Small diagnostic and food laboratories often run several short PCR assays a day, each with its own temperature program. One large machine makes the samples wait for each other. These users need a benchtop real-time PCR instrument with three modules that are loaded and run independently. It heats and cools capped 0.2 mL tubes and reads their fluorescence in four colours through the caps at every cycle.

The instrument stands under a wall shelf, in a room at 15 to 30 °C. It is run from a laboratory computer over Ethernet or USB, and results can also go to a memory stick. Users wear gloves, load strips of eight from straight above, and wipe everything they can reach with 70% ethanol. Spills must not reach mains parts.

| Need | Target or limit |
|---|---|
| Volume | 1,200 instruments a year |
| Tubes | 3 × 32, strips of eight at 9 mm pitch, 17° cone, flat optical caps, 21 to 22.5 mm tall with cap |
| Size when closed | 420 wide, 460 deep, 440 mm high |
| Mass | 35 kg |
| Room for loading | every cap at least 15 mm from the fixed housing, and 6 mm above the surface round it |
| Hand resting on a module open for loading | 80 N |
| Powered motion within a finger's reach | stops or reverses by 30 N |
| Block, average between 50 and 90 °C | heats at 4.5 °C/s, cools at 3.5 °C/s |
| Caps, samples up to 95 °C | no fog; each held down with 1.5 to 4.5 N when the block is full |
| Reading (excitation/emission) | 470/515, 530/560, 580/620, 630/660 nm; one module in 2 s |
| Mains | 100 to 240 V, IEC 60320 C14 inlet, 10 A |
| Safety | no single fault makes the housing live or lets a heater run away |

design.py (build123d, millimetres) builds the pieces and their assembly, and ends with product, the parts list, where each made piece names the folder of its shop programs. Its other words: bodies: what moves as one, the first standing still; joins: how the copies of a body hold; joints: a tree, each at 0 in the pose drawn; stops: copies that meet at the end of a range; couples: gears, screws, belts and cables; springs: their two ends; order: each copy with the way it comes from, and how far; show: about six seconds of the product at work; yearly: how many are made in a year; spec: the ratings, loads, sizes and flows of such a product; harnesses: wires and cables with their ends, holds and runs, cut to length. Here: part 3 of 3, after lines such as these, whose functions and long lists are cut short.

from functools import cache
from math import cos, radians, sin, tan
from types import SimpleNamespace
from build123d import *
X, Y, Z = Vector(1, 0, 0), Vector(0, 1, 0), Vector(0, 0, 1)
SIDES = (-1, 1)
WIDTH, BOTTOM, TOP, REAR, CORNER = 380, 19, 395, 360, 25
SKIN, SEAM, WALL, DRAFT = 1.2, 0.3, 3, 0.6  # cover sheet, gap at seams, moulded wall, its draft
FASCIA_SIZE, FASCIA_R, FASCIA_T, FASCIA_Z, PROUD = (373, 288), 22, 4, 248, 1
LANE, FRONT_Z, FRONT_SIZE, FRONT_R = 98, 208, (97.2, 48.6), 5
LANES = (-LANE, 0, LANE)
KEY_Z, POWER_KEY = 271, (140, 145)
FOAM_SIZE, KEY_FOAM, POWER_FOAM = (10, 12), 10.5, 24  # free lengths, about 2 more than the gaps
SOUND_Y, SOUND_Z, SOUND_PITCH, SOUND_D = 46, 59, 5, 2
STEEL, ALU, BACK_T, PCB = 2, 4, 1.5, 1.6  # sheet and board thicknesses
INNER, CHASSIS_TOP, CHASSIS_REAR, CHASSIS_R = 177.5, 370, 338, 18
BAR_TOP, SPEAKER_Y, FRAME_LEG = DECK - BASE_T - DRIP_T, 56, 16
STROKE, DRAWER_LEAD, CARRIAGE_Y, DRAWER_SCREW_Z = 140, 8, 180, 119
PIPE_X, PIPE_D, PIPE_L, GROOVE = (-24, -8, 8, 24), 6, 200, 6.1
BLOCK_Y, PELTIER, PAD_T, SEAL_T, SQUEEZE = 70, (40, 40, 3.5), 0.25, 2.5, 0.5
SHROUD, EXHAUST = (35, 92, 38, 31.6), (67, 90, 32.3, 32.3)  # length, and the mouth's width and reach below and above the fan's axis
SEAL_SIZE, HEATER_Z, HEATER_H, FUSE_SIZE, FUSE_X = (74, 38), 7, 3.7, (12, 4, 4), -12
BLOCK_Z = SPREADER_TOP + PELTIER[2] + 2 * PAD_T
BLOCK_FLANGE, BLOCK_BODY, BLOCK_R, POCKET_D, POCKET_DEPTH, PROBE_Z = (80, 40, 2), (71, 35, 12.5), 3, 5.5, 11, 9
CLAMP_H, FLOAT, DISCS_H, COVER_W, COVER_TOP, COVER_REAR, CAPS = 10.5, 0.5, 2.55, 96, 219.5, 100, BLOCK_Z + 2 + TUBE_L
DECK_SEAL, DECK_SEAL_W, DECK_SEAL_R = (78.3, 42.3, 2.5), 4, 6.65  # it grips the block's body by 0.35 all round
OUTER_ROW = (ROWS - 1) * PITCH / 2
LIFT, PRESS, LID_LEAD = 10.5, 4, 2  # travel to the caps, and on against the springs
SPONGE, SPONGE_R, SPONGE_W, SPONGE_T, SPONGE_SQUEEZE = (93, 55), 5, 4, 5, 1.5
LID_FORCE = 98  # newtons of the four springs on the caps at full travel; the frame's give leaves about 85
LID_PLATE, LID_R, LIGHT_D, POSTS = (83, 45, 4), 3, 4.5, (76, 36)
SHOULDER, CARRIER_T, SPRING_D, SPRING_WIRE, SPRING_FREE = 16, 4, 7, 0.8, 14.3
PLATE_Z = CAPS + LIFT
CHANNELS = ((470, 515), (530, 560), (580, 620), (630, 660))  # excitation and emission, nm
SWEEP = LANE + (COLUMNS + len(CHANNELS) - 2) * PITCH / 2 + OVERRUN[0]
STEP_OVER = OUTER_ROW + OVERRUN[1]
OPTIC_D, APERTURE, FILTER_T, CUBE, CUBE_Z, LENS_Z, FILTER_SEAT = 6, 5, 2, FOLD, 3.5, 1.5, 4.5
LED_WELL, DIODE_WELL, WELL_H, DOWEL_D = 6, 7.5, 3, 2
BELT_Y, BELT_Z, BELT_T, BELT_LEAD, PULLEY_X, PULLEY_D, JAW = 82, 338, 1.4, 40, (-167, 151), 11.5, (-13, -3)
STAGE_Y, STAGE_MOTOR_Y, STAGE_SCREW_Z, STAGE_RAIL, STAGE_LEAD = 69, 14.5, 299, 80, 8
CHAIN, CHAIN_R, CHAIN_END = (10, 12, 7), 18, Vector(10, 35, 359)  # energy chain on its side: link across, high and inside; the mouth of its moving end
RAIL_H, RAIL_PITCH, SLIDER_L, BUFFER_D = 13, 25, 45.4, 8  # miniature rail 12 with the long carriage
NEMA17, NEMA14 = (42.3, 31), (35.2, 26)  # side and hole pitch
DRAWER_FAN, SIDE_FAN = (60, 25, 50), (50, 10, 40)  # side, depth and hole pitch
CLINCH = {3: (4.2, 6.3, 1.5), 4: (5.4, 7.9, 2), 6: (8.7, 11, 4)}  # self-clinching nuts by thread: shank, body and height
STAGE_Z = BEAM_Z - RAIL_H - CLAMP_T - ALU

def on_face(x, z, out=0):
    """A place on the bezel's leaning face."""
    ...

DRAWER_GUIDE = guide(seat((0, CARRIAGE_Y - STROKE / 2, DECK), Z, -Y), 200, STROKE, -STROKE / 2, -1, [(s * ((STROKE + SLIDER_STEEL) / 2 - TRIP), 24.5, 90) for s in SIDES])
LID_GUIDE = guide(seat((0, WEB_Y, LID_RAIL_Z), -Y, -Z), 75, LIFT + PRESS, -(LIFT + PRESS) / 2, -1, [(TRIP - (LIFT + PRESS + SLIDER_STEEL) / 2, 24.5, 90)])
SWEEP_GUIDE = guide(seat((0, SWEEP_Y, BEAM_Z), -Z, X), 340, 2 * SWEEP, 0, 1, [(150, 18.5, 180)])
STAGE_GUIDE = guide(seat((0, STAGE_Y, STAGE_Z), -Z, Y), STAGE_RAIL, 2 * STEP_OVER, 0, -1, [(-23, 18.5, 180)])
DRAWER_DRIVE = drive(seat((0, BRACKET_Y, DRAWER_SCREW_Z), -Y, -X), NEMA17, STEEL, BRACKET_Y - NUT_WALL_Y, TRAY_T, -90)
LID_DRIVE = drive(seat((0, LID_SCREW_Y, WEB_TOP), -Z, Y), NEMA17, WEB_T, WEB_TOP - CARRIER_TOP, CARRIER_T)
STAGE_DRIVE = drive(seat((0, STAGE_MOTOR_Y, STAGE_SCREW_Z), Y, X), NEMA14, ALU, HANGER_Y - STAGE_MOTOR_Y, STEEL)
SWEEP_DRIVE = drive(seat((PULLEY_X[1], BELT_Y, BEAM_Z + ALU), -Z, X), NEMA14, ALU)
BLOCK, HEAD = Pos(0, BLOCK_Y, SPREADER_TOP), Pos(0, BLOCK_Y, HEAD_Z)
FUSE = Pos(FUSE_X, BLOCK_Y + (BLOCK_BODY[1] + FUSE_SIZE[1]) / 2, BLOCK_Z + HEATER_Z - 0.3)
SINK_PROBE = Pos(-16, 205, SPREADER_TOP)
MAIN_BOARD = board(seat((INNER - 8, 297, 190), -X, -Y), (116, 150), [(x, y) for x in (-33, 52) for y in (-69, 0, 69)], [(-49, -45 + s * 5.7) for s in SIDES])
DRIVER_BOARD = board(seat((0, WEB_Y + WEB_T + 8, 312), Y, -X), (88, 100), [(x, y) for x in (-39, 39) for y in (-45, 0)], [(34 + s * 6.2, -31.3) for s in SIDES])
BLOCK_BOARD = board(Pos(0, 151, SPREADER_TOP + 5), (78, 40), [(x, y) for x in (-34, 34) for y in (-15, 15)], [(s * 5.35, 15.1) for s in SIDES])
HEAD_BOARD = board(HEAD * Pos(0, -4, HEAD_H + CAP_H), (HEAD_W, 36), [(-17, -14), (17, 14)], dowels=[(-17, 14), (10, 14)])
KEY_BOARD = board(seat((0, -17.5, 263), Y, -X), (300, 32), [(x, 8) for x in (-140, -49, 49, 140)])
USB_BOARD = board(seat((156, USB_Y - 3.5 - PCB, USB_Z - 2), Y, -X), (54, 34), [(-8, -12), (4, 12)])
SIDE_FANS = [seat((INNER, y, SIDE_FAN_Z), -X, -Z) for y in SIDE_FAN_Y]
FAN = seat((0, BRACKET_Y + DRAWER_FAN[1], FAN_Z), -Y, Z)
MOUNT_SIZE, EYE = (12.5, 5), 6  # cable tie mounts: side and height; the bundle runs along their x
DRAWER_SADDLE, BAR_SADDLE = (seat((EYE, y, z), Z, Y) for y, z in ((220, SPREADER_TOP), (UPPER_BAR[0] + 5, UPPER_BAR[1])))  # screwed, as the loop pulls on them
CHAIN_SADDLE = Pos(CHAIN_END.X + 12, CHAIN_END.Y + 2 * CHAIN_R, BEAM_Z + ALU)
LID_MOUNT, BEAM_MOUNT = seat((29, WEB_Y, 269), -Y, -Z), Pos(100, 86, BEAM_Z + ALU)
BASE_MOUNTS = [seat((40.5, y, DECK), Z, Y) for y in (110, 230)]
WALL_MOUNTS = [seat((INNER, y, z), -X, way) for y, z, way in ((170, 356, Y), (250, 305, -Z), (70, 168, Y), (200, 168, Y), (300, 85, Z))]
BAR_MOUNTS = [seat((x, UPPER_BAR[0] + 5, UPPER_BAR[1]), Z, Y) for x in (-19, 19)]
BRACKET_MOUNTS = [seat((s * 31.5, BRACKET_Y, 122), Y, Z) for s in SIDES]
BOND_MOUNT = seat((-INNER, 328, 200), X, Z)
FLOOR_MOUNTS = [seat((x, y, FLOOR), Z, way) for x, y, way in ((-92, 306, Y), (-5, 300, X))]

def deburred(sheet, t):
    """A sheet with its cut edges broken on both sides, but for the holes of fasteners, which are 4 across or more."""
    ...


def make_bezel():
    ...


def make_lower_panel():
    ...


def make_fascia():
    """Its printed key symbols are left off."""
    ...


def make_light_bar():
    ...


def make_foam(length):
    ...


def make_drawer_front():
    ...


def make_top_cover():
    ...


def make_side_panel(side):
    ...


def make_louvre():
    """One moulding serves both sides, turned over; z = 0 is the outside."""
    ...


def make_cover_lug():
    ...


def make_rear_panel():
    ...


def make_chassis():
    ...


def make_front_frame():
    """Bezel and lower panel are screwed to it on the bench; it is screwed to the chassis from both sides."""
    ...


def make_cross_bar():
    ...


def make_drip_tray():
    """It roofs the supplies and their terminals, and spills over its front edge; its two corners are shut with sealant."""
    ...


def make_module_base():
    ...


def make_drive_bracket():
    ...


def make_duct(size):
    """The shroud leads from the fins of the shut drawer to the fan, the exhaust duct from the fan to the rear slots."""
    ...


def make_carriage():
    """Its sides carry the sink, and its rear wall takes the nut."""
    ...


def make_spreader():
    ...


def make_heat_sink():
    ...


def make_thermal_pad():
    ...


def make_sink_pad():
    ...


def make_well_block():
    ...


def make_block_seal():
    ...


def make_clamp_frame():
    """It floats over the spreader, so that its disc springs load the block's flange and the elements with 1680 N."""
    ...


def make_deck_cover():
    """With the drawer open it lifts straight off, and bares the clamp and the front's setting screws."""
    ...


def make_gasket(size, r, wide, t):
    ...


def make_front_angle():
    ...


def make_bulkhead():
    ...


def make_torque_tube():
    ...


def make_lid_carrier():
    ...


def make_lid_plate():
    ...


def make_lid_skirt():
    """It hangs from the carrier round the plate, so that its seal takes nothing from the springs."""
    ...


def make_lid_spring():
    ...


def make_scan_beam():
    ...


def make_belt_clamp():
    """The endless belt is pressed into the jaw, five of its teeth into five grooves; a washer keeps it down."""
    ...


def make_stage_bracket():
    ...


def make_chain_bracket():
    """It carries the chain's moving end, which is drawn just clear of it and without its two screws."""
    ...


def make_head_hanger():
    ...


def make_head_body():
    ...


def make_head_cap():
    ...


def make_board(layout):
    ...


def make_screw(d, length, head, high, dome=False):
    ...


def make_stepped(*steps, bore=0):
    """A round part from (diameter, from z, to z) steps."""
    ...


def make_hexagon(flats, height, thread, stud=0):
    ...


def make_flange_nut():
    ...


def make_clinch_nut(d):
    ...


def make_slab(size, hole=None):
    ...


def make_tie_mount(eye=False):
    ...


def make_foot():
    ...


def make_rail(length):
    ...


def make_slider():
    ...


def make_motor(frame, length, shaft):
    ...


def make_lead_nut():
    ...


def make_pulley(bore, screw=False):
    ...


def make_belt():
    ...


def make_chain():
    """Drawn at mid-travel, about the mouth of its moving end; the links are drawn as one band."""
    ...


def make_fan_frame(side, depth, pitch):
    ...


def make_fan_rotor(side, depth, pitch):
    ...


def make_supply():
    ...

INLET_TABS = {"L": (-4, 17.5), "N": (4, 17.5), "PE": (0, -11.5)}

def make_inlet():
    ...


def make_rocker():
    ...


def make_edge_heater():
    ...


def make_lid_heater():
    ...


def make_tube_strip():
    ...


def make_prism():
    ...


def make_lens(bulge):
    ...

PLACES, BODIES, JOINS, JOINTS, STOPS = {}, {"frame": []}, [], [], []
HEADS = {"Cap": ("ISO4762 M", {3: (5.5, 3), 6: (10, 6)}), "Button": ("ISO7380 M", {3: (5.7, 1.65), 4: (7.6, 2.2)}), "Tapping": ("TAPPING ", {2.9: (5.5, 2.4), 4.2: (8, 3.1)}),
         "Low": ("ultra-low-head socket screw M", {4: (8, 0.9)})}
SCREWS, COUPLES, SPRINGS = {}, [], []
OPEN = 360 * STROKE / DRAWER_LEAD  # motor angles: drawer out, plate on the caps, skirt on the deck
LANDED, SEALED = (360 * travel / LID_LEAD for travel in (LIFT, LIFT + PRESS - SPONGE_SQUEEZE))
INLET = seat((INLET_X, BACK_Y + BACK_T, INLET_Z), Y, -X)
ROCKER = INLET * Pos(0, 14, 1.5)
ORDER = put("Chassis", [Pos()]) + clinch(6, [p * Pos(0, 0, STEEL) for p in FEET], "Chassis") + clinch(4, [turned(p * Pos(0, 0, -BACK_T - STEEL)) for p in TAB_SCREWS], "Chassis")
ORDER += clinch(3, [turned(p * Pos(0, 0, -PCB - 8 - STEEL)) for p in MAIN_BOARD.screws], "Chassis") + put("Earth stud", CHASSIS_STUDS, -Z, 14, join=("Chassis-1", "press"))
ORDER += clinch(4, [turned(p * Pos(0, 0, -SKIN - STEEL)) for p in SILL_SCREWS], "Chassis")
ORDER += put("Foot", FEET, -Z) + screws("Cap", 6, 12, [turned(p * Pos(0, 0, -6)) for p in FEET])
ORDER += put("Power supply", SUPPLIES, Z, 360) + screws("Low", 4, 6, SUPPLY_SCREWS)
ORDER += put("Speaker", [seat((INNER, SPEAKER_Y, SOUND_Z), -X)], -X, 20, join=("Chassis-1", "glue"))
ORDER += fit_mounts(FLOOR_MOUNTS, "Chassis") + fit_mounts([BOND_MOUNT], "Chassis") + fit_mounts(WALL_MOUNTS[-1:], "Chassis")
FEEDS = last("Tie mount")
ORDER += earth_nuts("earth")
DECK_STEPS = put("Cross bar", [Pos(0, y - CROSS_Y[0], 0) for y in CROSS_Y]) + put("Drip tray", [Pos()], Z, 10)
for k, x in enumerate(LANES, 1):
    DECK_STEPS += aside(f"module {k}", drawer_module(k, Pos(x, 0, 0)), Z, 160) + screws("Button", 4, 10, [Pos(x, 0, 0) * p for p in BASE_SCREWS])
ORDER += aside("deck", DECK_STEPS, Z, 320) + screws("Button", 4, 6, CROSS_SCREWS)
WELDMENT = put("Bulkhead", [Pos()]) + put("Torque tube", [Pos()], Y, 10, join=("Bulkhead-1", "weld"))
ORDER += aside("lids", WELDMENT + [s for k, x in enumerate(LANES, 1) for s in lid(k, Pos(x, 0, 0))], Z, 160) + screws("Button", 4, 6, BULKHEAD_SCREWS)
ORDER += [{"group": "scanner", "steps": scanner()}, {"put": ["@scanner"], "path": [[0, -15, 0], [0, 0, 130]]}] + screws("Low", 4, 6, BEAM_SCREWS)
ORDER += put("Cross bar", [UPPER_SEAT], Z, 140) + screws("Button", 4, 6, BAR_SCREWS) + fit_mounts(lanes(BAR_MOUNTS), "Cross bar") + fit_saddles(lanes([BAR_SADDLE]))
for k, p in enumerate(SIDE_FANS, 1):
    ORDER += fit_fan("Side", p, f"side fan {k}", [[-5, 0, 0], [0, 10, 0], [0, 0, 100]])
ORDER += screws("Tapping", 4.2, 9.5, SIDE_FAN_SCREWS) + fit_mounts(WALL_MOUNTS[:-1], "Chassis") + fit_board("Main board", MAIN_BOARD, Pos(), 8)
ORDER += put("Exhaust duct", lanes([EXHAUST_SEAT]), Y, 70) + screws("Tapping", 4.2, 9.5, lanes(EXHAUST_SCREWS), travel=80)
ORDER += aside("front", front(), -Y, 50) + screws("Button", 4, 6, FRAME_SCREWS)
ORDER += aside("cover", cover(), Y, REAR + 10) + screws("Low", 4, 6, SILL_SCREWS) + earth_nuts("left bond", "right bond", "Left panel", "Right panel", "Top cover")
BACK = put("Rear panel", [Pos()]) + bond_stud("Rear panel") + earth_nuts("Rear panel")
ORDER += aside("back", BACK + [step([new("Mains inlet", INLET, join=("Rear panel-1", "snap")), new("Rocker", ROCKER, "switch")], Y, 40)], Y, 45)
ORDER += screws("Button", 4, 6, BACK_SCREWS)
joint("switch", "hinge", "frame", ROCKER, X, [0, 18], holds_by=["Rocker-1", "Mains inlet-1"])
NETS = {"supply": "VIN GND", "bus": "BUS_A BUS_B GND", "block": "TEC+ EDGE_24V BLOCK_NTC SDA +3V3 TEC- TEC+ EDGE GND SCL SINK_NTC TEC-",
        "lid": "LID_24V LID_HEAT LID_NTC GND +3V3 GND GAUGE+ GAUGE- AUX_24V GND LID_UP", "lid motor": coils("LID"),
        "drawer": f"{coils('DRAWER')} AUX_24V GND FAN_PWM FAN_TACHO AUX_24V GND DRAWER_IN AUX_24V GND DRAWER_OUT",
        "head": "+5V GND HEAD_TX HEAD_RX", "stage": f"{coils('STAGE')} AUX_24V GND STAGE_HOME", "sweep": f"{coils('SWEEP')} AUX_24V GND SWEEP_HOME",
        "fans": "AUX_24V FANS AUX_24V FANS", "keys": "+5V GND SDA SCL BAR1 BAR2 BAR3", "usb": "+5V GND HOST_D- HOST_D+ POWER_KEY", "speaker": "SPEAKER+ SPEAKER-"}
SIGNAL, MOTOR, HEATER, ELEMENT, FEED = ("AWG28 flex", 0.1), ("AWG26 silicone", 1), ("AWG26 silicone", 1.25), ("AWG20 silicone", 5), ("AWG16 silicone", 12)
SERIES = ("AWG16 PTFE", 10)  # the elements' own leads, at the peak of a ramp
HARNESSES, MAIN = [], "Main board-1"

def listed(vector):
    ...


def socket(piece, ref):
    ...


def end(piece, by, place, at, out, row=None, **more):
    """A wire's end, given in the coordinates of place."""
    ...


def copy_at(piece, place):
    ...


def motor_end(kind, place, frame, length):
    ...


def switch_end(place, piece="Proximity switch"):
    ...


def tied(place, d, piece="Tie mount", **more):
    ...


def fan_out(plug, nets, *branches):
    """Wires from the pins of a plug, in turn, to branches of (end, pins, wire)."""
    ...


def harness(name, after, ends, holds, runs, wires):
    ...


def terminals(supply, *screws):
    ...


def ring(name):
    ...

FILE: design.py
def wire_module(k, at):
    def via(*p):
        return at.position + Vector(*p)
    block_board, driver = f"Block board-{k}", f"Driver board-{k}"
    def element(s, x):
        place = at * BLOCK * Pos(s * PELTIER[0] / 2, 0, PAD_T)
        return end(copy_at("Peltier element", place), "lead", place, (x, PELTIER[1] / 2, 1.8), Y, X, pitch=6)
    def fuse(s):
        return end(f"Thermal fuse-{k}", "lead", at * FUSE, (s * 4, FUSE_SIZE[1] / 2, 2), Y)
    harness(f"Left element leads {k}", block_board, {"board": socket(block_board, "J2"), "element": element(-1, -3), "fuse": fuse(1)},
            {}, [["board", 42, "element"], ["board", 44, "fuse"]], fan_out("board", "TEC+ LINK", ("element", 1, SERIES), ("fuse", 1, SERIES)))
    harness(f"Fuse link {k}", block_board, {"element": element(-1, 3), "fuse": fuse(-1)}, {}, [["element", 36, "fuse"]], fan_out("element", "FUSED", ("fuse", 1, SERIES)))
    harness(f"Right element leads {k}", block_board, {"board": socket(block_board, "J3"), "element": element(1, 0)},
            {}, [["board", 42, "element"]], fan_out("board", "SENSED TEC-", ("element", 2, SERIES)))
    for piece, ref, nets, point, wire in (("Edge heater", "J4", "EDGE_24V EDGE", (8, 2, 2), MOTOR), ("Thermistor", "J5", "BLOCK_NTC GND", (0, 2, PROBE_Z - HEATER_Z), SIGNAL)):
        harness(f"{piece} leads {k}", block_board, {"board": socket(block_board, ref), "part": end(f"{piece}-{k}", "lead", at * Pos(0, BLOCK_Y + BLOCK_BODY[1] / 2, BLOCK_Z + HEATER_Z), point, Y)},
                {}, [["board", 45, "part"]], fan_out("board", nets, ("part", 2, wire)))
    harness(f"Sink thermistor leads {k}", block_board, {"board": socket(block_board, "J6"), "part": end(f"Sink thermistor-{k}", "lead", at * SINK_PROBE, (0, 0, 2), Z)},
            {}, [["board", 42, "part"]], fan_out("board", "SINK_NTC GND", ("part", 2, SIGNAL)))
    harness(f"Drawer loop {k}", MAIN, {"driver": socket(driver, "J2"), "block": socket(block_board, "J1")},
            {"bar": tied(at * BAR_SADDLE, 6, "Tie saddle"), "drawer": tied(at * DRAWER_SADDLE, 6, "Tie saddle")},
            [["driver", 39, "bar", 262, via(EYE, 300, 270), via(EYE, 332, 239), via(EYE, 300, 208), "drawer", 44, "block"]],
            fan_out("driver", NETS["block"], *[("block", [n], ELEMENT if "TEC" in net else ("AWG26 silicone", 0.5)) for n, net in enumerate(NETS["block"].split(), 1)]))
    inner, outer = (at * p for p in DRAWER_GUIDE.switches)
    harness(f"Drawer drive {k}", MAIN,
            {"driver": socket(driver, "J5"), "motor": motor_end("Drawer", at * DRAWER_DRIVE.motor, NEMA17, 40), "in": switch_end(inner), "out": switch_end(outer),
             "fan": end(f"Sink fan-{k}", "lead", at * FAN, (-12, -DRAWER_FAN[0] / 2, 4), -Y)},
            {"front": tied(at * BASE_MOUNTS[0], 2), "rear": tied(at * BASE_MOUNTS[1], 2.4), "bracket": tied(at * BRACKET_MOUNTS[1], 2.4),
             "fork": {"at": listed(via(37, 274, 190)), "along": [0, 0, 1]}, "bar": tied(at * BAR_MOUNTS[1], 4)},
            [["out", 102, "front", 135, "rear", 58, via(42, 268, 102), "bracket", 71, "fork", 114, "bar", 100, "driver"], ["in", 53, "rear"], ["motor", 84, "fork"], ["fan", 42, "fork"]],
            fan_out("driver", NETS["drawer"], ("motor", 4, MOTOR), ("fan", 4, ("AWG28 flex", 0.25)), ("in", 3, SIGNAL), ("out", 3, SIGNAL)))
    harness(f"Lid leads {k}", driver,
            {"driver": socket(driver, "J3"), "heater": end(f"Lid heater-{k}", "lead", at * Pos(0, BLOCK_Y, PLATE_Z + LID_PLATE[2]), (23, LID_PLATE[1] / 2, 1.5), Y),
             "gauge": end(f"Strain gauge-{k}", "lead", PLACES["Strain gauge"][k - 1], (6, 0, 1.5), X), "switch": switch_end(at * LID_GUIDE.switches[0])},
            {"wall": tied(at * LID_MOUNT, 3.6)},
            [["wall", 50, via(29, 157, 247), "driver"], ["heater", 97, via(24, 108, 246), via(28, 120, 265), via(29, 133, 290), "wall"], ["gauge", 85, via(26, 112, 269), via(27, 133, 292), "wall"], ["switch", 47, "wall"]],
            fan_out("driver", NETS["lid"], ("heater", 2, HEATER), ("heater", (3, 4), SIGNAL), ("gauge", 4, SIGNAL), ("switch", 3, SIGNAL)))
    harness(f"Lid motor lead {k}", driver, {"driver": socket(driver, "J4"), "motor": motor_end("Lid", at * LID_DRIVE.motor, NEMA17, 34)}, {},
            [["driver", 72, via(-26, 152, 381), "motor"]], fan_out("driver", NETS["lid motor"], ("motor", 4, MOTOR)))
    harness(f"Feed {k}", FEEDS, {"driver": {**socket(driver, "J1"), "after": MAIN}, "supply": terminals(*((0, 6, 3), (0, 8, 5), (1, 6, 3))[k - 1])},
            {"bracket": tied(at * BRACKET_MOUNTS[0], 5.8, after=MAIN), "bar": tied(at * BAR_MOUNTS[0], 5.8, after=MAIN)},
            [["supply", 125 if k == 1 else 85, "bracket", 180, via(-37, 274, 200), "bar", 36, "driver"]], fan_out("driver", NETS["supply"], ("supply", 2, FEED)))
    if k > 1:  # only the link between the two supplies has a ground wire, so that no feed's current shares it
        harness(f"Bus link {k - 1}", driver, {"right": socket(driver, "J7"), "left": socket(f"Driver board-{k - 1}", "J6")}, {}, [["right", 45, "left"]], fan_out("right", NETS["bus"], ("left", 3 if k == 3 else 2, SIGNAL)))


for k, x in enumerate(LANES, 1):
    wire_module(k, Pos(x, 0, 0))
harness("Upper loom", MAIN,
        {"head plug": socket(MAIN, "J5"), "sweep plug": socket(MAIN, "J6"), "fan plug": socket(MAIN, "J7"), "bus plug": socket(MAIN, "J4"), "bus": socket("Driver board-3", "J6"),
         "head": socket("Head board-1", "J1"), "stage motor": motor_end("Stage", STAGE_DRIVE.motor, NEMA14, 28), "stage switch": switch_end(STAGE_GUIDE.switches[0], "Side switch"),
         "sweep motor": motor_end("Sweep", SWEEP_DRIVE.motor, NEMA14, 34), "sweep switch": switch_end(SWEEP_GUIDE.switches[0], "Side switch"),
         **{f"fan {n}": end(f"Side fan-{n}", "lead", p, (-SIDE_FAN[0] / 2, 10, 5), -X) for n, p in enumerate(SIDE_FANS, 1)}},
        {"mast foot": {"tie": "Chain bracket-1", "at": [CHAIN_END.X + 11, CHAIN_END.Y - 7, STAGE_Z + 14], "along": [0, 0, 1]},
         "mast top": {"tie": "Chain bracket-1", "at": listed(CHAIN_END + Vector(3, -1.7, 0)), "along": [-1, 0, 0]},
         "beam 1": tied(CHAIN_SADDLE, 4, "Tie saddle", along=[-1, 0, 0]), "beam 2": tied(BEAM_MOUNT, 4), "wall 1": tied(WALL_MOUNTS[0], 5), "wall 2": tied(WALL_MOUNTS[1], 5.5)},
        [["head", 66, Vector(23, 22, 301), "mast foot", 32, "mast top"], {"via": ["mast top", round(SWEEP + 36 + 3.14 * CHAIN_R), "beam 1"], "chain": True},
         ["beam 1", 82, "beam 2", 120, Vector(128, 108, 359), "wall 1", 110, "wall 2", 85, "head plug"],
         ["stage motor", 55, "mast foot"], ["stage switch", 31, "mast foot"], ["sweep switch", 108, Vector(127, 45, 350), Vector(114, 56, 358), Vector(82, 72, 358), "beam 2"], ["sweep motor", 80, "wall 1"],
         ["fan 1", 80, "wall 1"], ["fan 2", 95, "wall 2"], ["bus", 115, "wall 2"],
         *[["wall 2", long, Vector(166, 252, 290), f"{name} plug"] for name, long in (("sweep", 66), ("fan", 80), ("bus", 100))]],
        fan_out("head plug", f"{NETS['head']} {NETS['stage']}", ("head", 4, ("AWG28 flex", 0.4)), ("stage motor", 4, MOTOR), ("stage switch", 3, SIGNAL))
        + fan_out("sweep plug", NETS["sweep"], ("sweep motor", 4, MOTOR), ("sweep switch", 3, SIGNAL))
        + fan_out("fan plug", NETS["fans"], ("fan 1", 2, SIGNAL), ("fan 2", 2, SIGNAL)) + fan_out("bus plug", NETS["bus"], ("bus", 2, SIGNAL)))
harness("Front loom", "@front",
        {"main": socket(MAIN, "J8"), "keys": socket("Key board-1", "J1"), "usb": socket("USB board-1", "J1"), "speaker": end("Speaker-1", "lead", Pos(INNER, SPEAKER_Y, SOUND_Z), (-3, 0, 7), Z)},
        {"wall 3": tied(WALL_MOUNTS[2], 4), "wall 4": tied(WALL_MOUNTS[3], 4)},
        [["keys", 160, Vector(153, 16, 245), Vector(166, 30, 190), "wall 3", 135, "wall 4", 65, "main"], ["usb", 90, "wall 3"], ["speaker", 120, "wall 3"]],
        fan_out("main", f"{NETS['keys']} {NETS['usb']} {NETS['speaker']}", ("keys", 7, SIGNAL), ("usb", 5, SIGNAL), ("speaker", 2, SIGNAL)))
harness("Main feed", FEEDS, {"main": {**socket(MAIN, "J1"), "after": MAIN}, "supply": terminals(1, 8, 5)}, {"wall": tied(WALL_MOUNTS[4], 5.8)},
        [["supply", 120, "wall", 60, "main"]], fan_out("main", NETS["supply"], ("supply", 2, ("AWG16 silicone", 2))))
harness("Mains", FEEDS,
        {"inlet": end("Mains inlet-1", "spade 4.8", INLET, (0, 3, -32), -Z, pins={net: listed((INLET * Pos(*p, -32)).position) for net, p in INLET_TABS.items()}),
         "earth": ring("earth"), "left": terminals(0, 0, 1, 2), "right": terminals(1, 0, 1, 2)},
        {"tie 1": tied(FLOOR_MOUNTS[0], 9), "tie 2": tied(FLOOR_MOUNTS[1], 6.6)},
        [["inlet", 150, Vector(-130, 288, 58), Vector(-108, 324, 42), "tie 1", 125, Vector(-72, 324, 32), "tie 2", 70, "right"], ["earth", 115, Vector(-120, 328, 33), "tie 1"], ["tie 1", 50, "left"]],
        [[net, a, b, f"1.5 mm2 {colour} 600 V", amps] for net, a, b, colour, amps in (
            ("L", "inlet.L", "left.1", "brown", 10), ("N", "inlet.N", "left.2", "blue", 10), ("L", "left.1", "right.1", "brown", 4), ("N", "left.2", "right.2", "blue", 4),
            ("PE", "inlet.PE", "earth.1", "green-yellow", 0), ("PE", "earth.1", "left.3", "green-yellow", 0), ("PE", "left.3", "right.3", "green-yellow", 0))])
BOND = "1.5 mm2 green-yellow 600 V"
harness("Left bond", "@cover", {"chassis": ring("left bond"), "side": ring("Left panel"), "top": ring("Top cover")}, {"wall": tied(BOND_MOUNT, 3.2)},
        [["chassis", 120, "side"], ["chassis", 220, Vector(-160, 332, 45), "wall", 205, Vector(-170, 338, 365), "top"]], [["PE", "chassis.1", f"{name}.1", BOND] for name in ("side", "top")])
harness("Right bond", "@cover", {"chassis": ring("right bond"), "side": ring("Right panel"), "rear": ring("Rear panel")}, {},
        [["chassis", 80, "side"], ["chassis", 120, "rear"]], [["PE", "chassis.1", f"{name}.1", BOND] for name in ("side", "rear")])


def copies(piece, shape=None):
    if shape is None:
        kind, d, length = SCREWS[piece]
        shape = make_screw(d, length, *HEADS[kind][1][d], kind != "Cap")
    return [p * shape for p in PLACES[piece]]


if __name__ == "__main__":
    assembly = Compound(children=[
        *copies("Chassis", deburred(make_chassis(), STEEL)),  # Chassis
        *copies("Front frame", make_front_frame()),  # Front frame
        *copies("Bezel", make_bezel()),  # Bezel
        *copies("Lower panel", make_lower_panel()),  # Lower panel
        *copies("Fascia", make_fascia()),  # Fascia
        *copies("Light bar", make_light_bar()),  # Light bar
        *copies("Drawer front", make_drawer_front()),  # Drawer front
        *copies("Top cover", deburred(make_top_cover(), SKIN)),  # Top cover
        *copies("Louvre", make_louvre()),  # Louvre
        *copies("Cover lug", make_cover_lug()),  # Cover lug
        *copies("Rear panel", deburred(make_rear_panel(), BACK_T)),  # Rear panel
        *copies("Cross bar", make_cross_bar()),  # Cross bar
        *copies("Module base", make_module_base()),  # Module base
        *copies("Drive bracket", make_drive_bracket()),  # Drive bracket
        *copies("Drip tray", make_drip_tray()),  # Drip tray
        *copies("Fan shroud", make_duct(SHROUD)),  # Fan shroud
        *copies("Exhaust duct", make_duct(EXHAUST)),  # Exhaust duct
        *copies("Carriage", make_carriage()),  # Carriage
        *copies("Spreader", make_spreader()),  # Spreader
        *copies("Heat sink", make_heat_sink()),  # Heat sink
        *copies("Thermal pad", make_thermal_pad()),  # Thermal pad
        *copies("Sink pad", make_sink_pad()),  # Sink pad
        *copies("Well block", make_well_block()),  # Well block
        *copies("Block seal", make_block_seal()),  # Block seal
        *copies("Clamp frame", make_clamp_frame()),  # Clamp frame
        *copies("Deck cover", make_deck_cover()),  # Deck cover
        *copies("Front angle", make_front_angle()),  # Front angle
        *copies("Deck seal", make_gasket(DECK_SEAL, DECK_SEAL_R, DECK_SEAL_W, DECK_SEAL[2])),  # Deck seal
        *copies("Bulkhead", make_bulkhead()),  # Bulkhead
        *copies("Torque tube", make_torque_tube()),  # Torque tube
        *copies("Lid carrier", make_lid_carrier()),  # Lid carrier
        *copies("Lid plate", make_lid_plate()),  # Lid plate
        *copies("Lid skirt", make_lid_skirt()),  # Lid skirt
        *copies("Skirt seal", make_gasket(SPONGE, SPONGE_R, SPONGE_W, SPONGE_T)),  # Skirt seal
        *copies("Lid spring", make_lid_spring()),  # Lid spring
        *copies("Scan beam", make_scan_beam()),  # Scan beam
        *copies("Belt clamp", make_belt_clamp()),  # Belt clamp
        *copies("Stage bracket", make_stage_bracket()),  # Stage bracket
        *copies("Chain bracket", make_chain_bracket()),  # Chain bracket
        *copies("Head hanger", make_head_hanger()),  # Head hanger
        *copies("Head body", make_head_body()),  # Head body
        *copies("Head cap", make_head_cap()),  # Head cap
        *copies("Left panel", deburred(make_side_panel(-1), SKIN)),  # Left panel
        *copies("Right panel", deburred(make_side_panel(1), SKIN)),  # Right panel
        *copies("Key foam", make_foam(KEY_FOAM)),  # Key foam
        *copies("Power key foam", make_foam(POWER_FOAM)),  # Power key foam
        *copies("Main board", make_board(MAIN_BOARD)),  # Main board
        *copies("Driver board", make_board(DRIVER_BOARD)),  # Driver board
        *copies("Block board", make_board(BLOCK_BOARD)),  # Block board
        *copies("Head board", make_board(HEAD_BOARD)),  # Head board
        *copies("Key board", make_board(KEY_BOARD)),  # Key board
        *copies("USB board", make_board(USB_BOARD)),  # USB board
        *copies("Drawer rail", make_rail(200)),  # Drawer rail
        *copies("Drawer slider", make_slider()),  # Drawer slider
        *copies("Lid rail", make_rail(75)),  # Lid rail
        *copies("Lid slider", make_slider()),  # Lid slider
        *copies("Sweep rail", make_rail(340)),  # Sweep rail
        *copies("Sweep slider", make_slider()),  # Sweep slider
        *copies("Stage rail", make_rail(STAGE_RAIL)),  # Stage rail
        *copies("Stage slider", make_slider()),  # Stage slider
        *copies("Drawer motor", make_motor(NEMA17, 40, 8)),  # Drawer motor
        *copies("Drawer lead screw", make_stepped((8, -20, 200))),  # Drawer lead screw
        *copies("Drawer nut", make_lead_nut()),  # Drawer nut
        *copies("Lid motor", make_motor(NEMA17, 34, 8)),  # Lid motor
        *copies("Lid lead screw", make_stepped((8, -20, 105))),  # Lid lead screw
        *copies("Lid nut", make_lead_nut()),  # Lid nut
        *copies("Stage motor", make_motor(NEMA14, 28, 8)),  # Stage motor
        *copies("Stage lead screw", make_stepped((8, -20, 60))),  # Stage lead screw
        *copies("Stage nut", make_lead_nut()),  # Stage nut
        *copies("Sweep motor", make_motor(NEMA14, 34, 5)),  # Sweep motor
        *copies("Sweep motor shaft", make_stepped((5, -20, 20))),  # Sweep motor shaft
        *copies("Pulley", make_pulley(5, True)),  # Pulley
        *copies("Idler", make_pulley(5.05)),  # Idler
        *copies("Belt", make_belt()),  # Belt
        *copies("Sink fan", make_fan_frame(*DRAWER_FAN)),  # Sink fan
        *copies("Sink fan rotor", make_fan_rotor(*DRAWER_FAN)),  # Sink fan rotor
        *copies("Side fan", make_fan_frame(*SIDE_FAN)),  # Side fan
        *copies("Side fan rotor", make_fan_rotor(*SIDE_FAN)),  # Side fan rotor
        *copies("Foot", make_foot()),  # Foot
        *copies("Tie mount", make_tie_mount()),  # Tie mount
        *copies("Tie saddle", make_tie_mount(eye=True)),  # Tie saddle
        *copies("Buffer", make_stepped((BUFFER_D, 0, 10), (3, -4, 0))),  # Buffer
        *copies("Proximity switch", make_slab((20, 8, 8), 3)),  # Proximity switch
        *copies("Side switch", make_slab((20, 8, 8), 3)),  # Side switch
        *copies("Power supply", make_supply()),  # Power supply
        *copies("Mains inlet", make_inlet()),  # Mains inlet
        *copies("Rocker", make_rocker()),  # Rocker
        *copies("Speaker", make_stepped((28, 0, 2.6), (13.5, 2.6, 5))),  # Speaker
        *copies("Heat pipe", make_stepped((PIPE_D, 0, PIPE_L))),  # Heat pipe
        *copies("Peltier element", make_slab(PELTIER)),  # Peltier element
        *copies("Edge heater", make_edge_heater()),  # Edge heater
        *copies("Lid heater", make_lid_heater()),  # Lid heater
        *copies("Thermal fuse", make_slab(FUSE_SIZE)),  # Thermal fuse
        *copies("Thermistor", make_stepped((1.5, -4, 2))),  # Thermistor
        *copies("Sink thermistor", make_stepped((1.5, -4, 2))),  # Sink thermistor
        *copies("Strain gauge", make_slab((12, 7, 2.5))),  # Strain gauge
        *copies("Objective lens", make_lens(0.2)),  # Objective lens
        *copies("Relay lens", make_lens(0.96)),  # Relay lens
        *copies("Fold prism", make_prism()),  # Fold prism
        *copies("Tube strip", make_tube_strip()),  # Tube strip
        *copies("Dichroic cube 470", make_slab((CUBE, CUBE, CUBE))),  # Dichroic cube 470
        *copies("Filter 470", make_stepped((OPTIC_D, 0, FILTER_T))),  # Filter 470
        *copies("Filter 515", make_stepped((OPTIC_D, 0, FILTER_T))),  # Filter 515
        *copies("Dichroic cube 530", make_slab((CUBE, CUBE, CUBE))),  # Dichroic cube 530
        *copies("Filter 530", make_stepped((OPTIC_D, 0, FILTER_T))),  # Filter 530
        *copies("Filter 560", make_stepped((OPTIC_D, 0, FILTER_T))),  # Filter 560
        *copies("Dichroic cube 580", make_slab((CUBE, CUBE, CUBE))),  # Dichroic cube 580
        *copies("Filter 580", make_stepped((OPTIC_D, 0, FILTER_T))),  # Filter 580
        *copies("Filter 620", make_stepped((OPTIC_D, 0, FILTER_T))),  # Filter 620
        *copies("Dichroic cube 630", make_slab((CUBE, CUBE, CUBE))),  # Dichroic cube 630
        *copies("Filter 630", make_stepped((OPTIC_D, 0, FILTER_T))),  # Filter 630
        *copies("Filter 660", make_stepped((OPTIC_D, 0, FILTER_T))),  # Filter 660

        *copies("Standoff 5", make_hexagon(5.5, 5, 3, 6)),  # Standoff 5
        *copies("Standoff 8", make_hexagon(5.5, 8, 3, 6)),  # Standoff 8
        *copies("Energy chain", make_chain()),  # Energy chain
        *copies("Dowel", make_stepped((DOWEL_D, 0, 20))),  # Dowel
        *copies("Clamp washer", make_stepped((9, 0, 0.8), bore=4.3)),  # Clamp washer
        *copies("Disc springs", make_stepped((8, 0, DISCS_H), bore=4.2)),  # Disc springs
        *copies("Nut M3", make_hexagon(5.5, 2.4, 3)),  # Nut M3
        *copies("Washer", make_stepped((7, 0, 0.5), bore=3.2)),  # Washer
        *copies("Spring washer", make_stepped((5.6, 0, 1), bore=3.1)),  # Spring washer
        *copies("Earth nut", make_flange_nut()),  # Earth nut
        *copies("Clinch nut M3", make_clinch_nut(3)),  # Clinch nut M3
        *copies("Clinch nut M4", make_clinch_nut(4)),  # Clinch nut M4
        *copies("Clinch nut M6", make_clinch_nut(6)),  # Clinch nut M6
        *copies("Set screw", make_stepped((3, -4, 0))),  # Set screw
        *copies("Weld stud", make_stepped((4.5, 0, 1), (3, 1, 8))),  # Weld stud
        *copies("Bond stud", make_stepped((5.5, 0, 1), (4, 1, 10))),  # Bond stud
        *copies("Earth stud", make_stepped((4, 0, 10))),  # Earth stud
        *copies("Lid post", make_stepped((7, 0, 3), (4, -SHOULDER, 0), (3, -SHOULDER - 4, -SHOULDER))),  # Lid post
        *copies("Idler screw", make_stepped((9, 0, 4), (5, -15, 0), (4, -20, -15))),  # Idler screw
        *copies("Button screw 3x6"),  # Button screw 3x6
        *copies("Button screw 3x8"),  # Button screw 3x8
        *copies("Button screw 3x12"),  # Button screw 3x12
        *copies("Button screw 3x16"),  # Button screw 3x16
        *copies("Button screw 4x6"),  # Button screw 4x6
        *copies("Button screw 4x10"),  # Button screw 4x10
        *copies("Button screw 4x20"),  # Button screw 4x20
        *copies("Low screw 4x6"),  # Low screw 4x6
        *copies("Cap screw 3x5"),  # Cap screw 3x5
        *copies("Cap screw 3x6"),  # Cap screw 3x6
        *copies("Cap screw 3x8"),  # Cap screw 3x8
        *copies("Cap screw 3x12"),  # Cap screw 3x12
        *copies("Cap screw 3x16"),  # Cap screw 3x16
        *copies("Cap screw 3x20"),  # Cap screw 3x20
        *copies("Cap screw 6x12"),  # Cap screw 6x12
        *copies("Tapping screw 2.9x9.5"),  # Tapping screw 2.9x9.5
        *copies("Tapping screw 2.9x19"),  # Tapping screw 2.9x19
        *copies("Tapping screw 4.2x9.5"),  # Tapping screw 4.2x9.5
        *copies("Tapping screw 4.2x13"),  # Tapping screw 4.2x13
    ])


def made(piece, material, finish):
    return {piece: {"folder": piece.lower().replace(" ", "_"), "material": material, "finish": finish}}


def bought(name, material, finish, grams, *threads, **more):
    return {"bought": name, "material": material, "finish": finish, "grams": grams, **({"threads": list(threads)} if threads else {}), **more}


def thread(male, d, pitch, start, end, x=0, y=0):
    return {"male": male, "d": d, "pitch": pitch, "from": [x, y, start], "to": [x, y, end]}


def tapped(d, pitch, wide, long, start, end):
    return [thread(False, d, pitch, start, end, a * wide / 2, b * long / 2) for a in SIDES for b in SIDES]


def unit_guide(kind, length):
    name = f"profile rail and carriage miniature 12, long, {length} long, 3.72 kN"
    return {f"{kind} rail": bought(name, "bearing steel", "ground steel", round(0.65 * length)),
            f"{kind} slider": bought(name, "bearing steel", "ground steel", 54, *tapped(3, 0.5, 20, 20, RAIL_H, RAIL_H - 3.5))}


def unit_drive(kind, frame, body, lead, length, grams):
    name = f"external linear stepper NEMA {17 if frame == NEMA17 else 14}, body {body}, screw Tr8 lead {lead}, length {length}, 1.3 A"
    return {f"{kind} motor": bought(name, "laminated steel", "black paint", grams, *tapped(3, 0.5, frame[1], frame[1], 0, -4.5)),
            f"{kind} lead screw": bought(name, "stainless steel 304", "rolled steel", length // 3, thread(True, 8, 2, 3, length)),
            f"{kind} nut": bought(name, "brass", "brass", 14, thread(False, 8, 2, -5, 10), *[thread(False, 3, 0.5, 0, -3.5, s * 8) for s in SIDES])}


WHITE, DARK = "#e9e9e9", "#363636"
SWEEP_MOTOR = "stepper NEMA 14 with socket, body 34, shaft 5 x 20, 0.18 N m, 1 A"
INLET_NAME = "mains inlet C14 with 10 A fuse and upright two-pole rocker, 250 V, snap-in"
PIECES = {}
for material, finish, names in (
        ("steel DC01", f"{WHITE} paint", ("Top cover", "Left panel", "Right panel", "Rear panel", "Cover lug")),
        ("galvanised steel DX51D", "zinc steel", ("Chassis", "Front frame", "Drive bracket", "Carriage", "Front angle", "Chain bracket", "Head hanger")),
        ("mild steel S235", "zinc steel", ("Bulkhead", "Torque tube", "Lid carrier")),
        ("aluminium 5052-H32", "aluminium", ("Cross bar", "Drip tray", "Module base", "Scan beam", "Stage bracket")),
        ("aluminium 6061-T6", "aluminium", ("Belt clamp",)),
        ("aluminium 6061-T6", "black anodised aluminium", ("Well block", "Lid plate", "Head body", "Head cap")),
        ("aluminium 6063-T6", "aluminium", ("Spreader", "Heat sink")),
        ("PC-ABS V0", f"{WHITE} plastic", ("Bezel", "Lower panel", "Louvre")),
        ("PC-ABS V0", f"{DARK} plastic", ("Drawer front", "Fan shroud", "Exhaust duct")),
        ("PBT-GF30 V0", "black plastic", ("Deck cover", "Lid skirt")),
        ("PPS-GF40", "black plastic", ("Clamp frame",)),
        ("PC", f"{DARK} plastic", ("Fascia",)),  # hard-coated sheet, which takes ethanol
        ("PC", "#1ee8f0 plastic", ("Light bar",)),
        ("silicone", "grey rubber", ("Thermal pad", "Sink pad", "Block seal")),  # the pads are filled to 5 W/m K and the seal is 50 Shore A
        ("rubber EPDM", "black rubber", ("Deck seal",)),  # peroxide-cured, 40 Shore A, good to 140 C
        ("foam", "black foam", ("Skirt seal",)),
        ("foam", "grey foam", ("Key foam", "Power key foam")),  # a conductive grade
        ("spring steel", "steel", ("Lid spring",)),
        ("FR4", "green", ("Main board", "Driver board", "Block board", "Head board", "Key board", "USB board"))):
    for piece in names:
        PIECES |= made(piece, material, finish)
PIECES |= {piece: {"bought": f"{HEADS[kind][0]}{d}x{length}"} for piece, (kind, d, length) in SCREWS.items()}
PIECES |= unit_guide("Drawer", 200) | unit_guide("Lid", 75) | unit_guide("Sweep", 340) | unit_guide("Stage", STAGE_RAIL)
PIECES |= unit_drive("Drawer", NEMA17, 40, DRAWER_LEAD, 200, 260) | unit_drive("Lid", NEMA17, 34, LID_LEAD, 105, 214) | unit_drive("Stage", NEMA14, 28, STAGE_LEAD, 60, 130)
for excite, emit in CHANNELS:
    PIECES[f"Dichroic cube {excite}"] = bought(f"dichroic beam splitter cube {CUBE} mm, edge {(excite + emit) // 2} nm", "glass", "clear glass", 1.3)
    PIECES |= {f"Filter {nm}": bought(f"band-pass filter 6 x 2, {nm} nm", "glass", "clear glass", 0.15) for nm in (excite, emit)}
for kind, name, grams in (("Sink", "axial fan 60 x 60 x 25, high speed, four-wire with tacho, 24 V 5 W, 65 m3/h", 40), ("Side", "axial fan 50 x 50 x 10, 24 V 1.5 W, 18 m3/h", 11)):
    PIECES |= {f"{kind} fan": bought(name, "pbt", "black plastic", grams), f"{kind} fan rotor": bought(name, "pbt", "black plastic", grams)}
PIECES |= {f"Standoff {h}": bought(f"brass board pillar M3, {h} high, stud 6", "brass", "brass", 1.5, thread(True, 3, 0.5, 0, -6), thread(False, 3, 0.5, h, 0.5)) for h in (5, 8)}
PIECES |= {
    "Nut M3": {"bought": "ISO4032 M3"}, "Washer": {"bought": "ISO7089 M3"}, "Set screw": {"bought": "ISO4026 M3x4"}, **{f"Clinch nut M{d}": {"bought": f"CLINCH M{d}"} for d in CLINCH},
    "Earth nut": bought("serrated flange nut M4, class 8, zinc plated", "steel", "zinc steel", 1.5, thread(False, 4, 0.7, 0, 4.6)),
    "Weld stud": bought("weld stud M3 x 8, ISO 13918 PT, steel 4.8, copper plated", "steel", "copper", 0.5, thread(True, 3, 0.5, 1, 8)),
    "Bond stud": bought("weld stud M4 x 10, ISO 13918 PT, steel 4.8, copper plated", "steel", "copper", 1.1, thread(True, 4, 0.7, 1, 10)),
    "Earth stud": {"bought": "STUD M4x10"},
    "Lid post": bought("shoulder screw 4 x 16, M3, 12.9", "steel", "blackened steel", 2.3, thread(True, 3, 0.5, -SHOULDER, -SHOULDER - 4)),
    "Idler screw": bought("shoulder screw 5 x 15, M4, 12.9", "steel", "blackened steel", 4.5, thread(True, 4, 0.7, -15, -20)),
    "Low screw 4x6": bought("ultra-low-head socket screw M4 x 6, head 8 x 0.9", "steel", "zinc steel", 0.8, thread(True, 4, 0.7, 0, -6)),
    "Dowel": {"bought": "ISO2338 2x20"}, "Clamp washer": {"bought": "ISO7089 M4"},
    "Spring washer": bought("spring washer DIN 7980 M3, 5.6 x 1", "spring steel", "zinc steel", 0.1),
    "Disc springs": bought("stack of six disc springs DIN 2093 A, 8 x 4.2 x 0.4, nested in pairs, 420 N at 0.45 of travel", "spring steel 51CrV4", "blackened steel", 0.7),
    "Energy chain": bought("micro energy chain 7 x 7 inside, R 18, travel 290, with end brackets for side mounting", "pa6 glass filled", "black plastic", 14),
    "Foot": bought("rubber foot 38 x 20 with steel washer, screw hole M6, 36 kg", "rubber", "#404040 rubber", 23),
    "Buffer": bought("rubber buffer 8 x 10 with stud M3", "rubber", "black rubber", 1, thread(True, 3, 0.5, 0, -4)),
    "Tie mount": bought("self-adhesive cable tie mount 12.5 x 12.5, nylon", "pa6", "white plastic", 0.4),
    "Tie saddle": bought("screw-down cable tie mount, M3, nylon", "pa6", "white plastic", 0.3),
    **{piece: bought(f"inductive proximity switch 8 x 8 x 20, {face}-sensing, 2.5 mm range, 24 V NPN", "pbt", "black plastic", 4) for piece, face in (("Proximity switch", "end"), ("Side switch", "side"))},
    "Power supply": bought("enclosed power supply 24 V 600 W, 25 A, 100-240 V, 225 x 124 x 41, with power factor correction", "aluminium", "aluminium", 950, *tapped(4, 0.7, 50, 150, 0, 5)),
    "Mains inlet": bought(INLET_NAME, "pa6", "black plastic", 27), "Rocker": bought(INLET_NAME, "pc", "black plastic", 1.5),
    "Speaker": bought("sealed mini speaker 28 x 5, 32 ohm 0.25 W", "zinc steel", "zinc steel", 5.4),
    "Sweep motor": bought(SWEEP_MOTOR, "laminated steel", "black paint", 170, *tapped(3, 0.5, NEMA14[1], NEMA14[1], 0, -4.5)),
    "Sweep motor shaft": bought(SWEEP_MOTOR, "stainless steel 303", "ground steel", 4),
    "Pulley": bought("short-hub pulley GT2, 20 teeth, 6 mm belt, bore 5", "aluminium 6061", "aluminium", 6, {"male": False, "d": 3, "pitch": 0.5, "from": [2.5, 0, 7], "to": [8, 0, 7]}),
    "Idler": bought("idler pulley GT2 with bearing, 20 teeth, 6 mm belt, bore 5", "aluminium 6061", "aluminium", 6),
    "Belt": bought("timing belt round-tooth 2 mm, 6 wide, endless, 676 long", "rubber", "black rubber", 5, flexible=True),
    "Heat pipe": bought("heat pipe 6 x 200", "copper", "copper", 18),
    "Peltier element": bought("Peltier module for thermal cycling 40 x 40 x 3.5, edge-sealed, 127 couples, 0.9 ohm, 15.4 V 14 A max, 150 C", "alumina", "white", 22),  # the driver holds it to 10 A
    "Edge heater": bought("polyimide strip heater 24 V 12 W with thermal fuse 139 C", "polyimide", "#b5651d plastic", 1, flexible=True),
    "Lid heater": bought("polyimide foil heater 24 V 30 W with thermistor and thermal fuse 139 C", "polyimide", "#b5651d plastic", 3),
    "Thermal fuse": bought("thermal fuse 139 C, 15 A, potted, with leads", "ceramic", "white", 1),
    **dict.fromkeys(("Thermistor", "Sink thermistor"), bought("thermistor probe 1.5 x 6, 10 k", "stainless steel 304", "steel", 0.1)),
    "Strain gauge": bought("strain gauge, full bridge, 1000 ohm, potted", "polyimide", "#b5651d plastic", 0.2),
    "Objective lens": bought("singlet lens 6 mm, plano-convex, f 50 mm, glass", "glass", "clear glass", 0.12),
    "Relay lens": bought("singlet lens 6 mm, plano-convex, f 10 mm, glass", "glass", "clear glass", 0.14),
    "Fold prism": bought("right-angle prism 8 mm", "glass", "clear glass", 0.65),
    "Tube strip": bought("strip of eight 0.2 mL PCR tubes with flat caps", "PP medical", "clear", 1.3, prop=True),
}

STRIP = {"grip": "Tube strip-1", "at": [-LANE, BLOCK_Y - OUTER_ROW, CAPS - 1.5], "hold": "Well block-1", "by": [["Tube strip-1", "Well block-1"]], "source": "worked"}
product = {
    "name": "Three-drawer real-time PCR instrument",
    "yearly": 1200,
    "pieces": PIECES,
    "bodies": BODIES,
    "joins": JOINS,
    "joints": JOINTS,
    "stops": STOPS,
    "couples": COUPLES + [{"follows": "idler", "drive": "pulley", "between": ["Idler-1", "Pulley-1"], "belt": "Belt-1"},
                          {"follows": "sweep", "drive": "pulley", "ratio": BELT_LEAD / 360, "between": ["Belt clamp-1", "Pulley-1"], "belt": "Belt-1"}],
    "springs": SPRINGS,
    "order": ORDER,
    "harnesses": HARNESSES,
    "spec": {"size": [WIDTH, 414, TOP], "volts": 230, "watts": 1000, "range_c": [4, 105], "meets": ["water", "ethanol"], "wetted": ["Tube strip-1", "Well block-1", "Deck cover-1", "Deck seal-1", "Fascia-1"],
             "mates": [["Well block-1", "tube 0.2 hole"], ["Well block-1", "pitch 9"]],
             "hot": {f"{piece}-{k + 1}": degrees for piece, count, degrees in (("Lid heater", 3, 105), ("Edge heater", 3, 100), ("Peltier element", 6, 100)) for k in range(count)},
             "work": [{"drive": f"{axis} {k} screw", "by": "motor", "out": f"{axis} {k}", "travel": travel, "newtons": newtons, "rated": rated}  # a resistor on the driver board holds a drawer's push to 24 N; its driver reports a stall from 15 N
                      for axis, travel, newtons, rated in (("drawer", STROKE, 24, 400), ("lid", LIFT + PRESS, LID_FORCE, 280)) for k in (1, 2, 3)],
             "loads": [{"on": "Well block-2", "newtons": LID_FORCE, "way": [0, 0, -1], "at": [0, BLOCK_Y, BLOCK_Z + BLOCK_BODY[2]]},
                       {"on": "Deck cover-2", "newtons": 100, "way": [0, 0, -1], "at": [0, 15, COVER_TOP]}],
             "acts": [{"act": "switch on", "joint": "switch", "from": 0, "to": 18, "grip": "Rocker-1", "at": listed((ROCKER * Pos(0, 5.5, 7)).position), "hold": "Chassis-1",
                       "by": ["the bought switch's toggle spring"], "curve": [[0, 1], [7, 4], [11, -1], [18, 2]], "source": "worked"},
                      {"act": "key press", "mate": "finger", "grip": "Fascia-1", "at": listed(on_face(-LANE, KEY_Z, PROUD).position), "hold": "Chassis-1",
                       "by": ["a touch on a capacitive key"], "curve": [[0, 0], [0.1, 1]], "source": "worked"},
                      {"act": "strip into wells", "joint": "strip 1A", "from": 25, "to": 0, **STRIP, "curve": [[25, 0], [0.5, 0], [0, 3]]},
                      {"act": "tube from hole", "joint": "strip 1A", "from": 0, "to": 25, **STRIP, "curve": [[0, 4], [0.5, 0.02], [25, 0.02]]}]},
    "show": [{"light": True, "move": {"drawer 1 screw": OPEN, "drawer 2 screw": OPEN / 2}, "seconds": 1.2},
             {"move": {"strip 1A": 25, "drawer 2 screw": OPEN, "drawer 3 screw": OPEN}, "seconds": 0.8}, {"move": {"strip 1A": 0}, "seconds": 0.5},
             {"move": {f"drawer {k} screw": 0 for k in (1, 2, 3)}, "seconds": 1.2}, {"move": {f"lid {k} screw": LANDED for k in (1, 2, 3)}, "seconds": 0.4},
             {"move": {name: to for k in (1, 2, 3) for name, to in ((f"lid {k} screw", SEALED), (f"lid plate {k}", PRESS - SPONGE_SQUEEZE))}, "seconds": 0.2},
             *[{"move": {"pulley": s * SWEEP * 360 / BELT_LEAD, "step over screw": s * STEP_OVER * 360 / STAGE_LEAD, **{f"sink fan {k}": 720 * (2 + s) for k in (1, 2, 3)}}, "seconds": 0.9} for s in SIDES]],
}
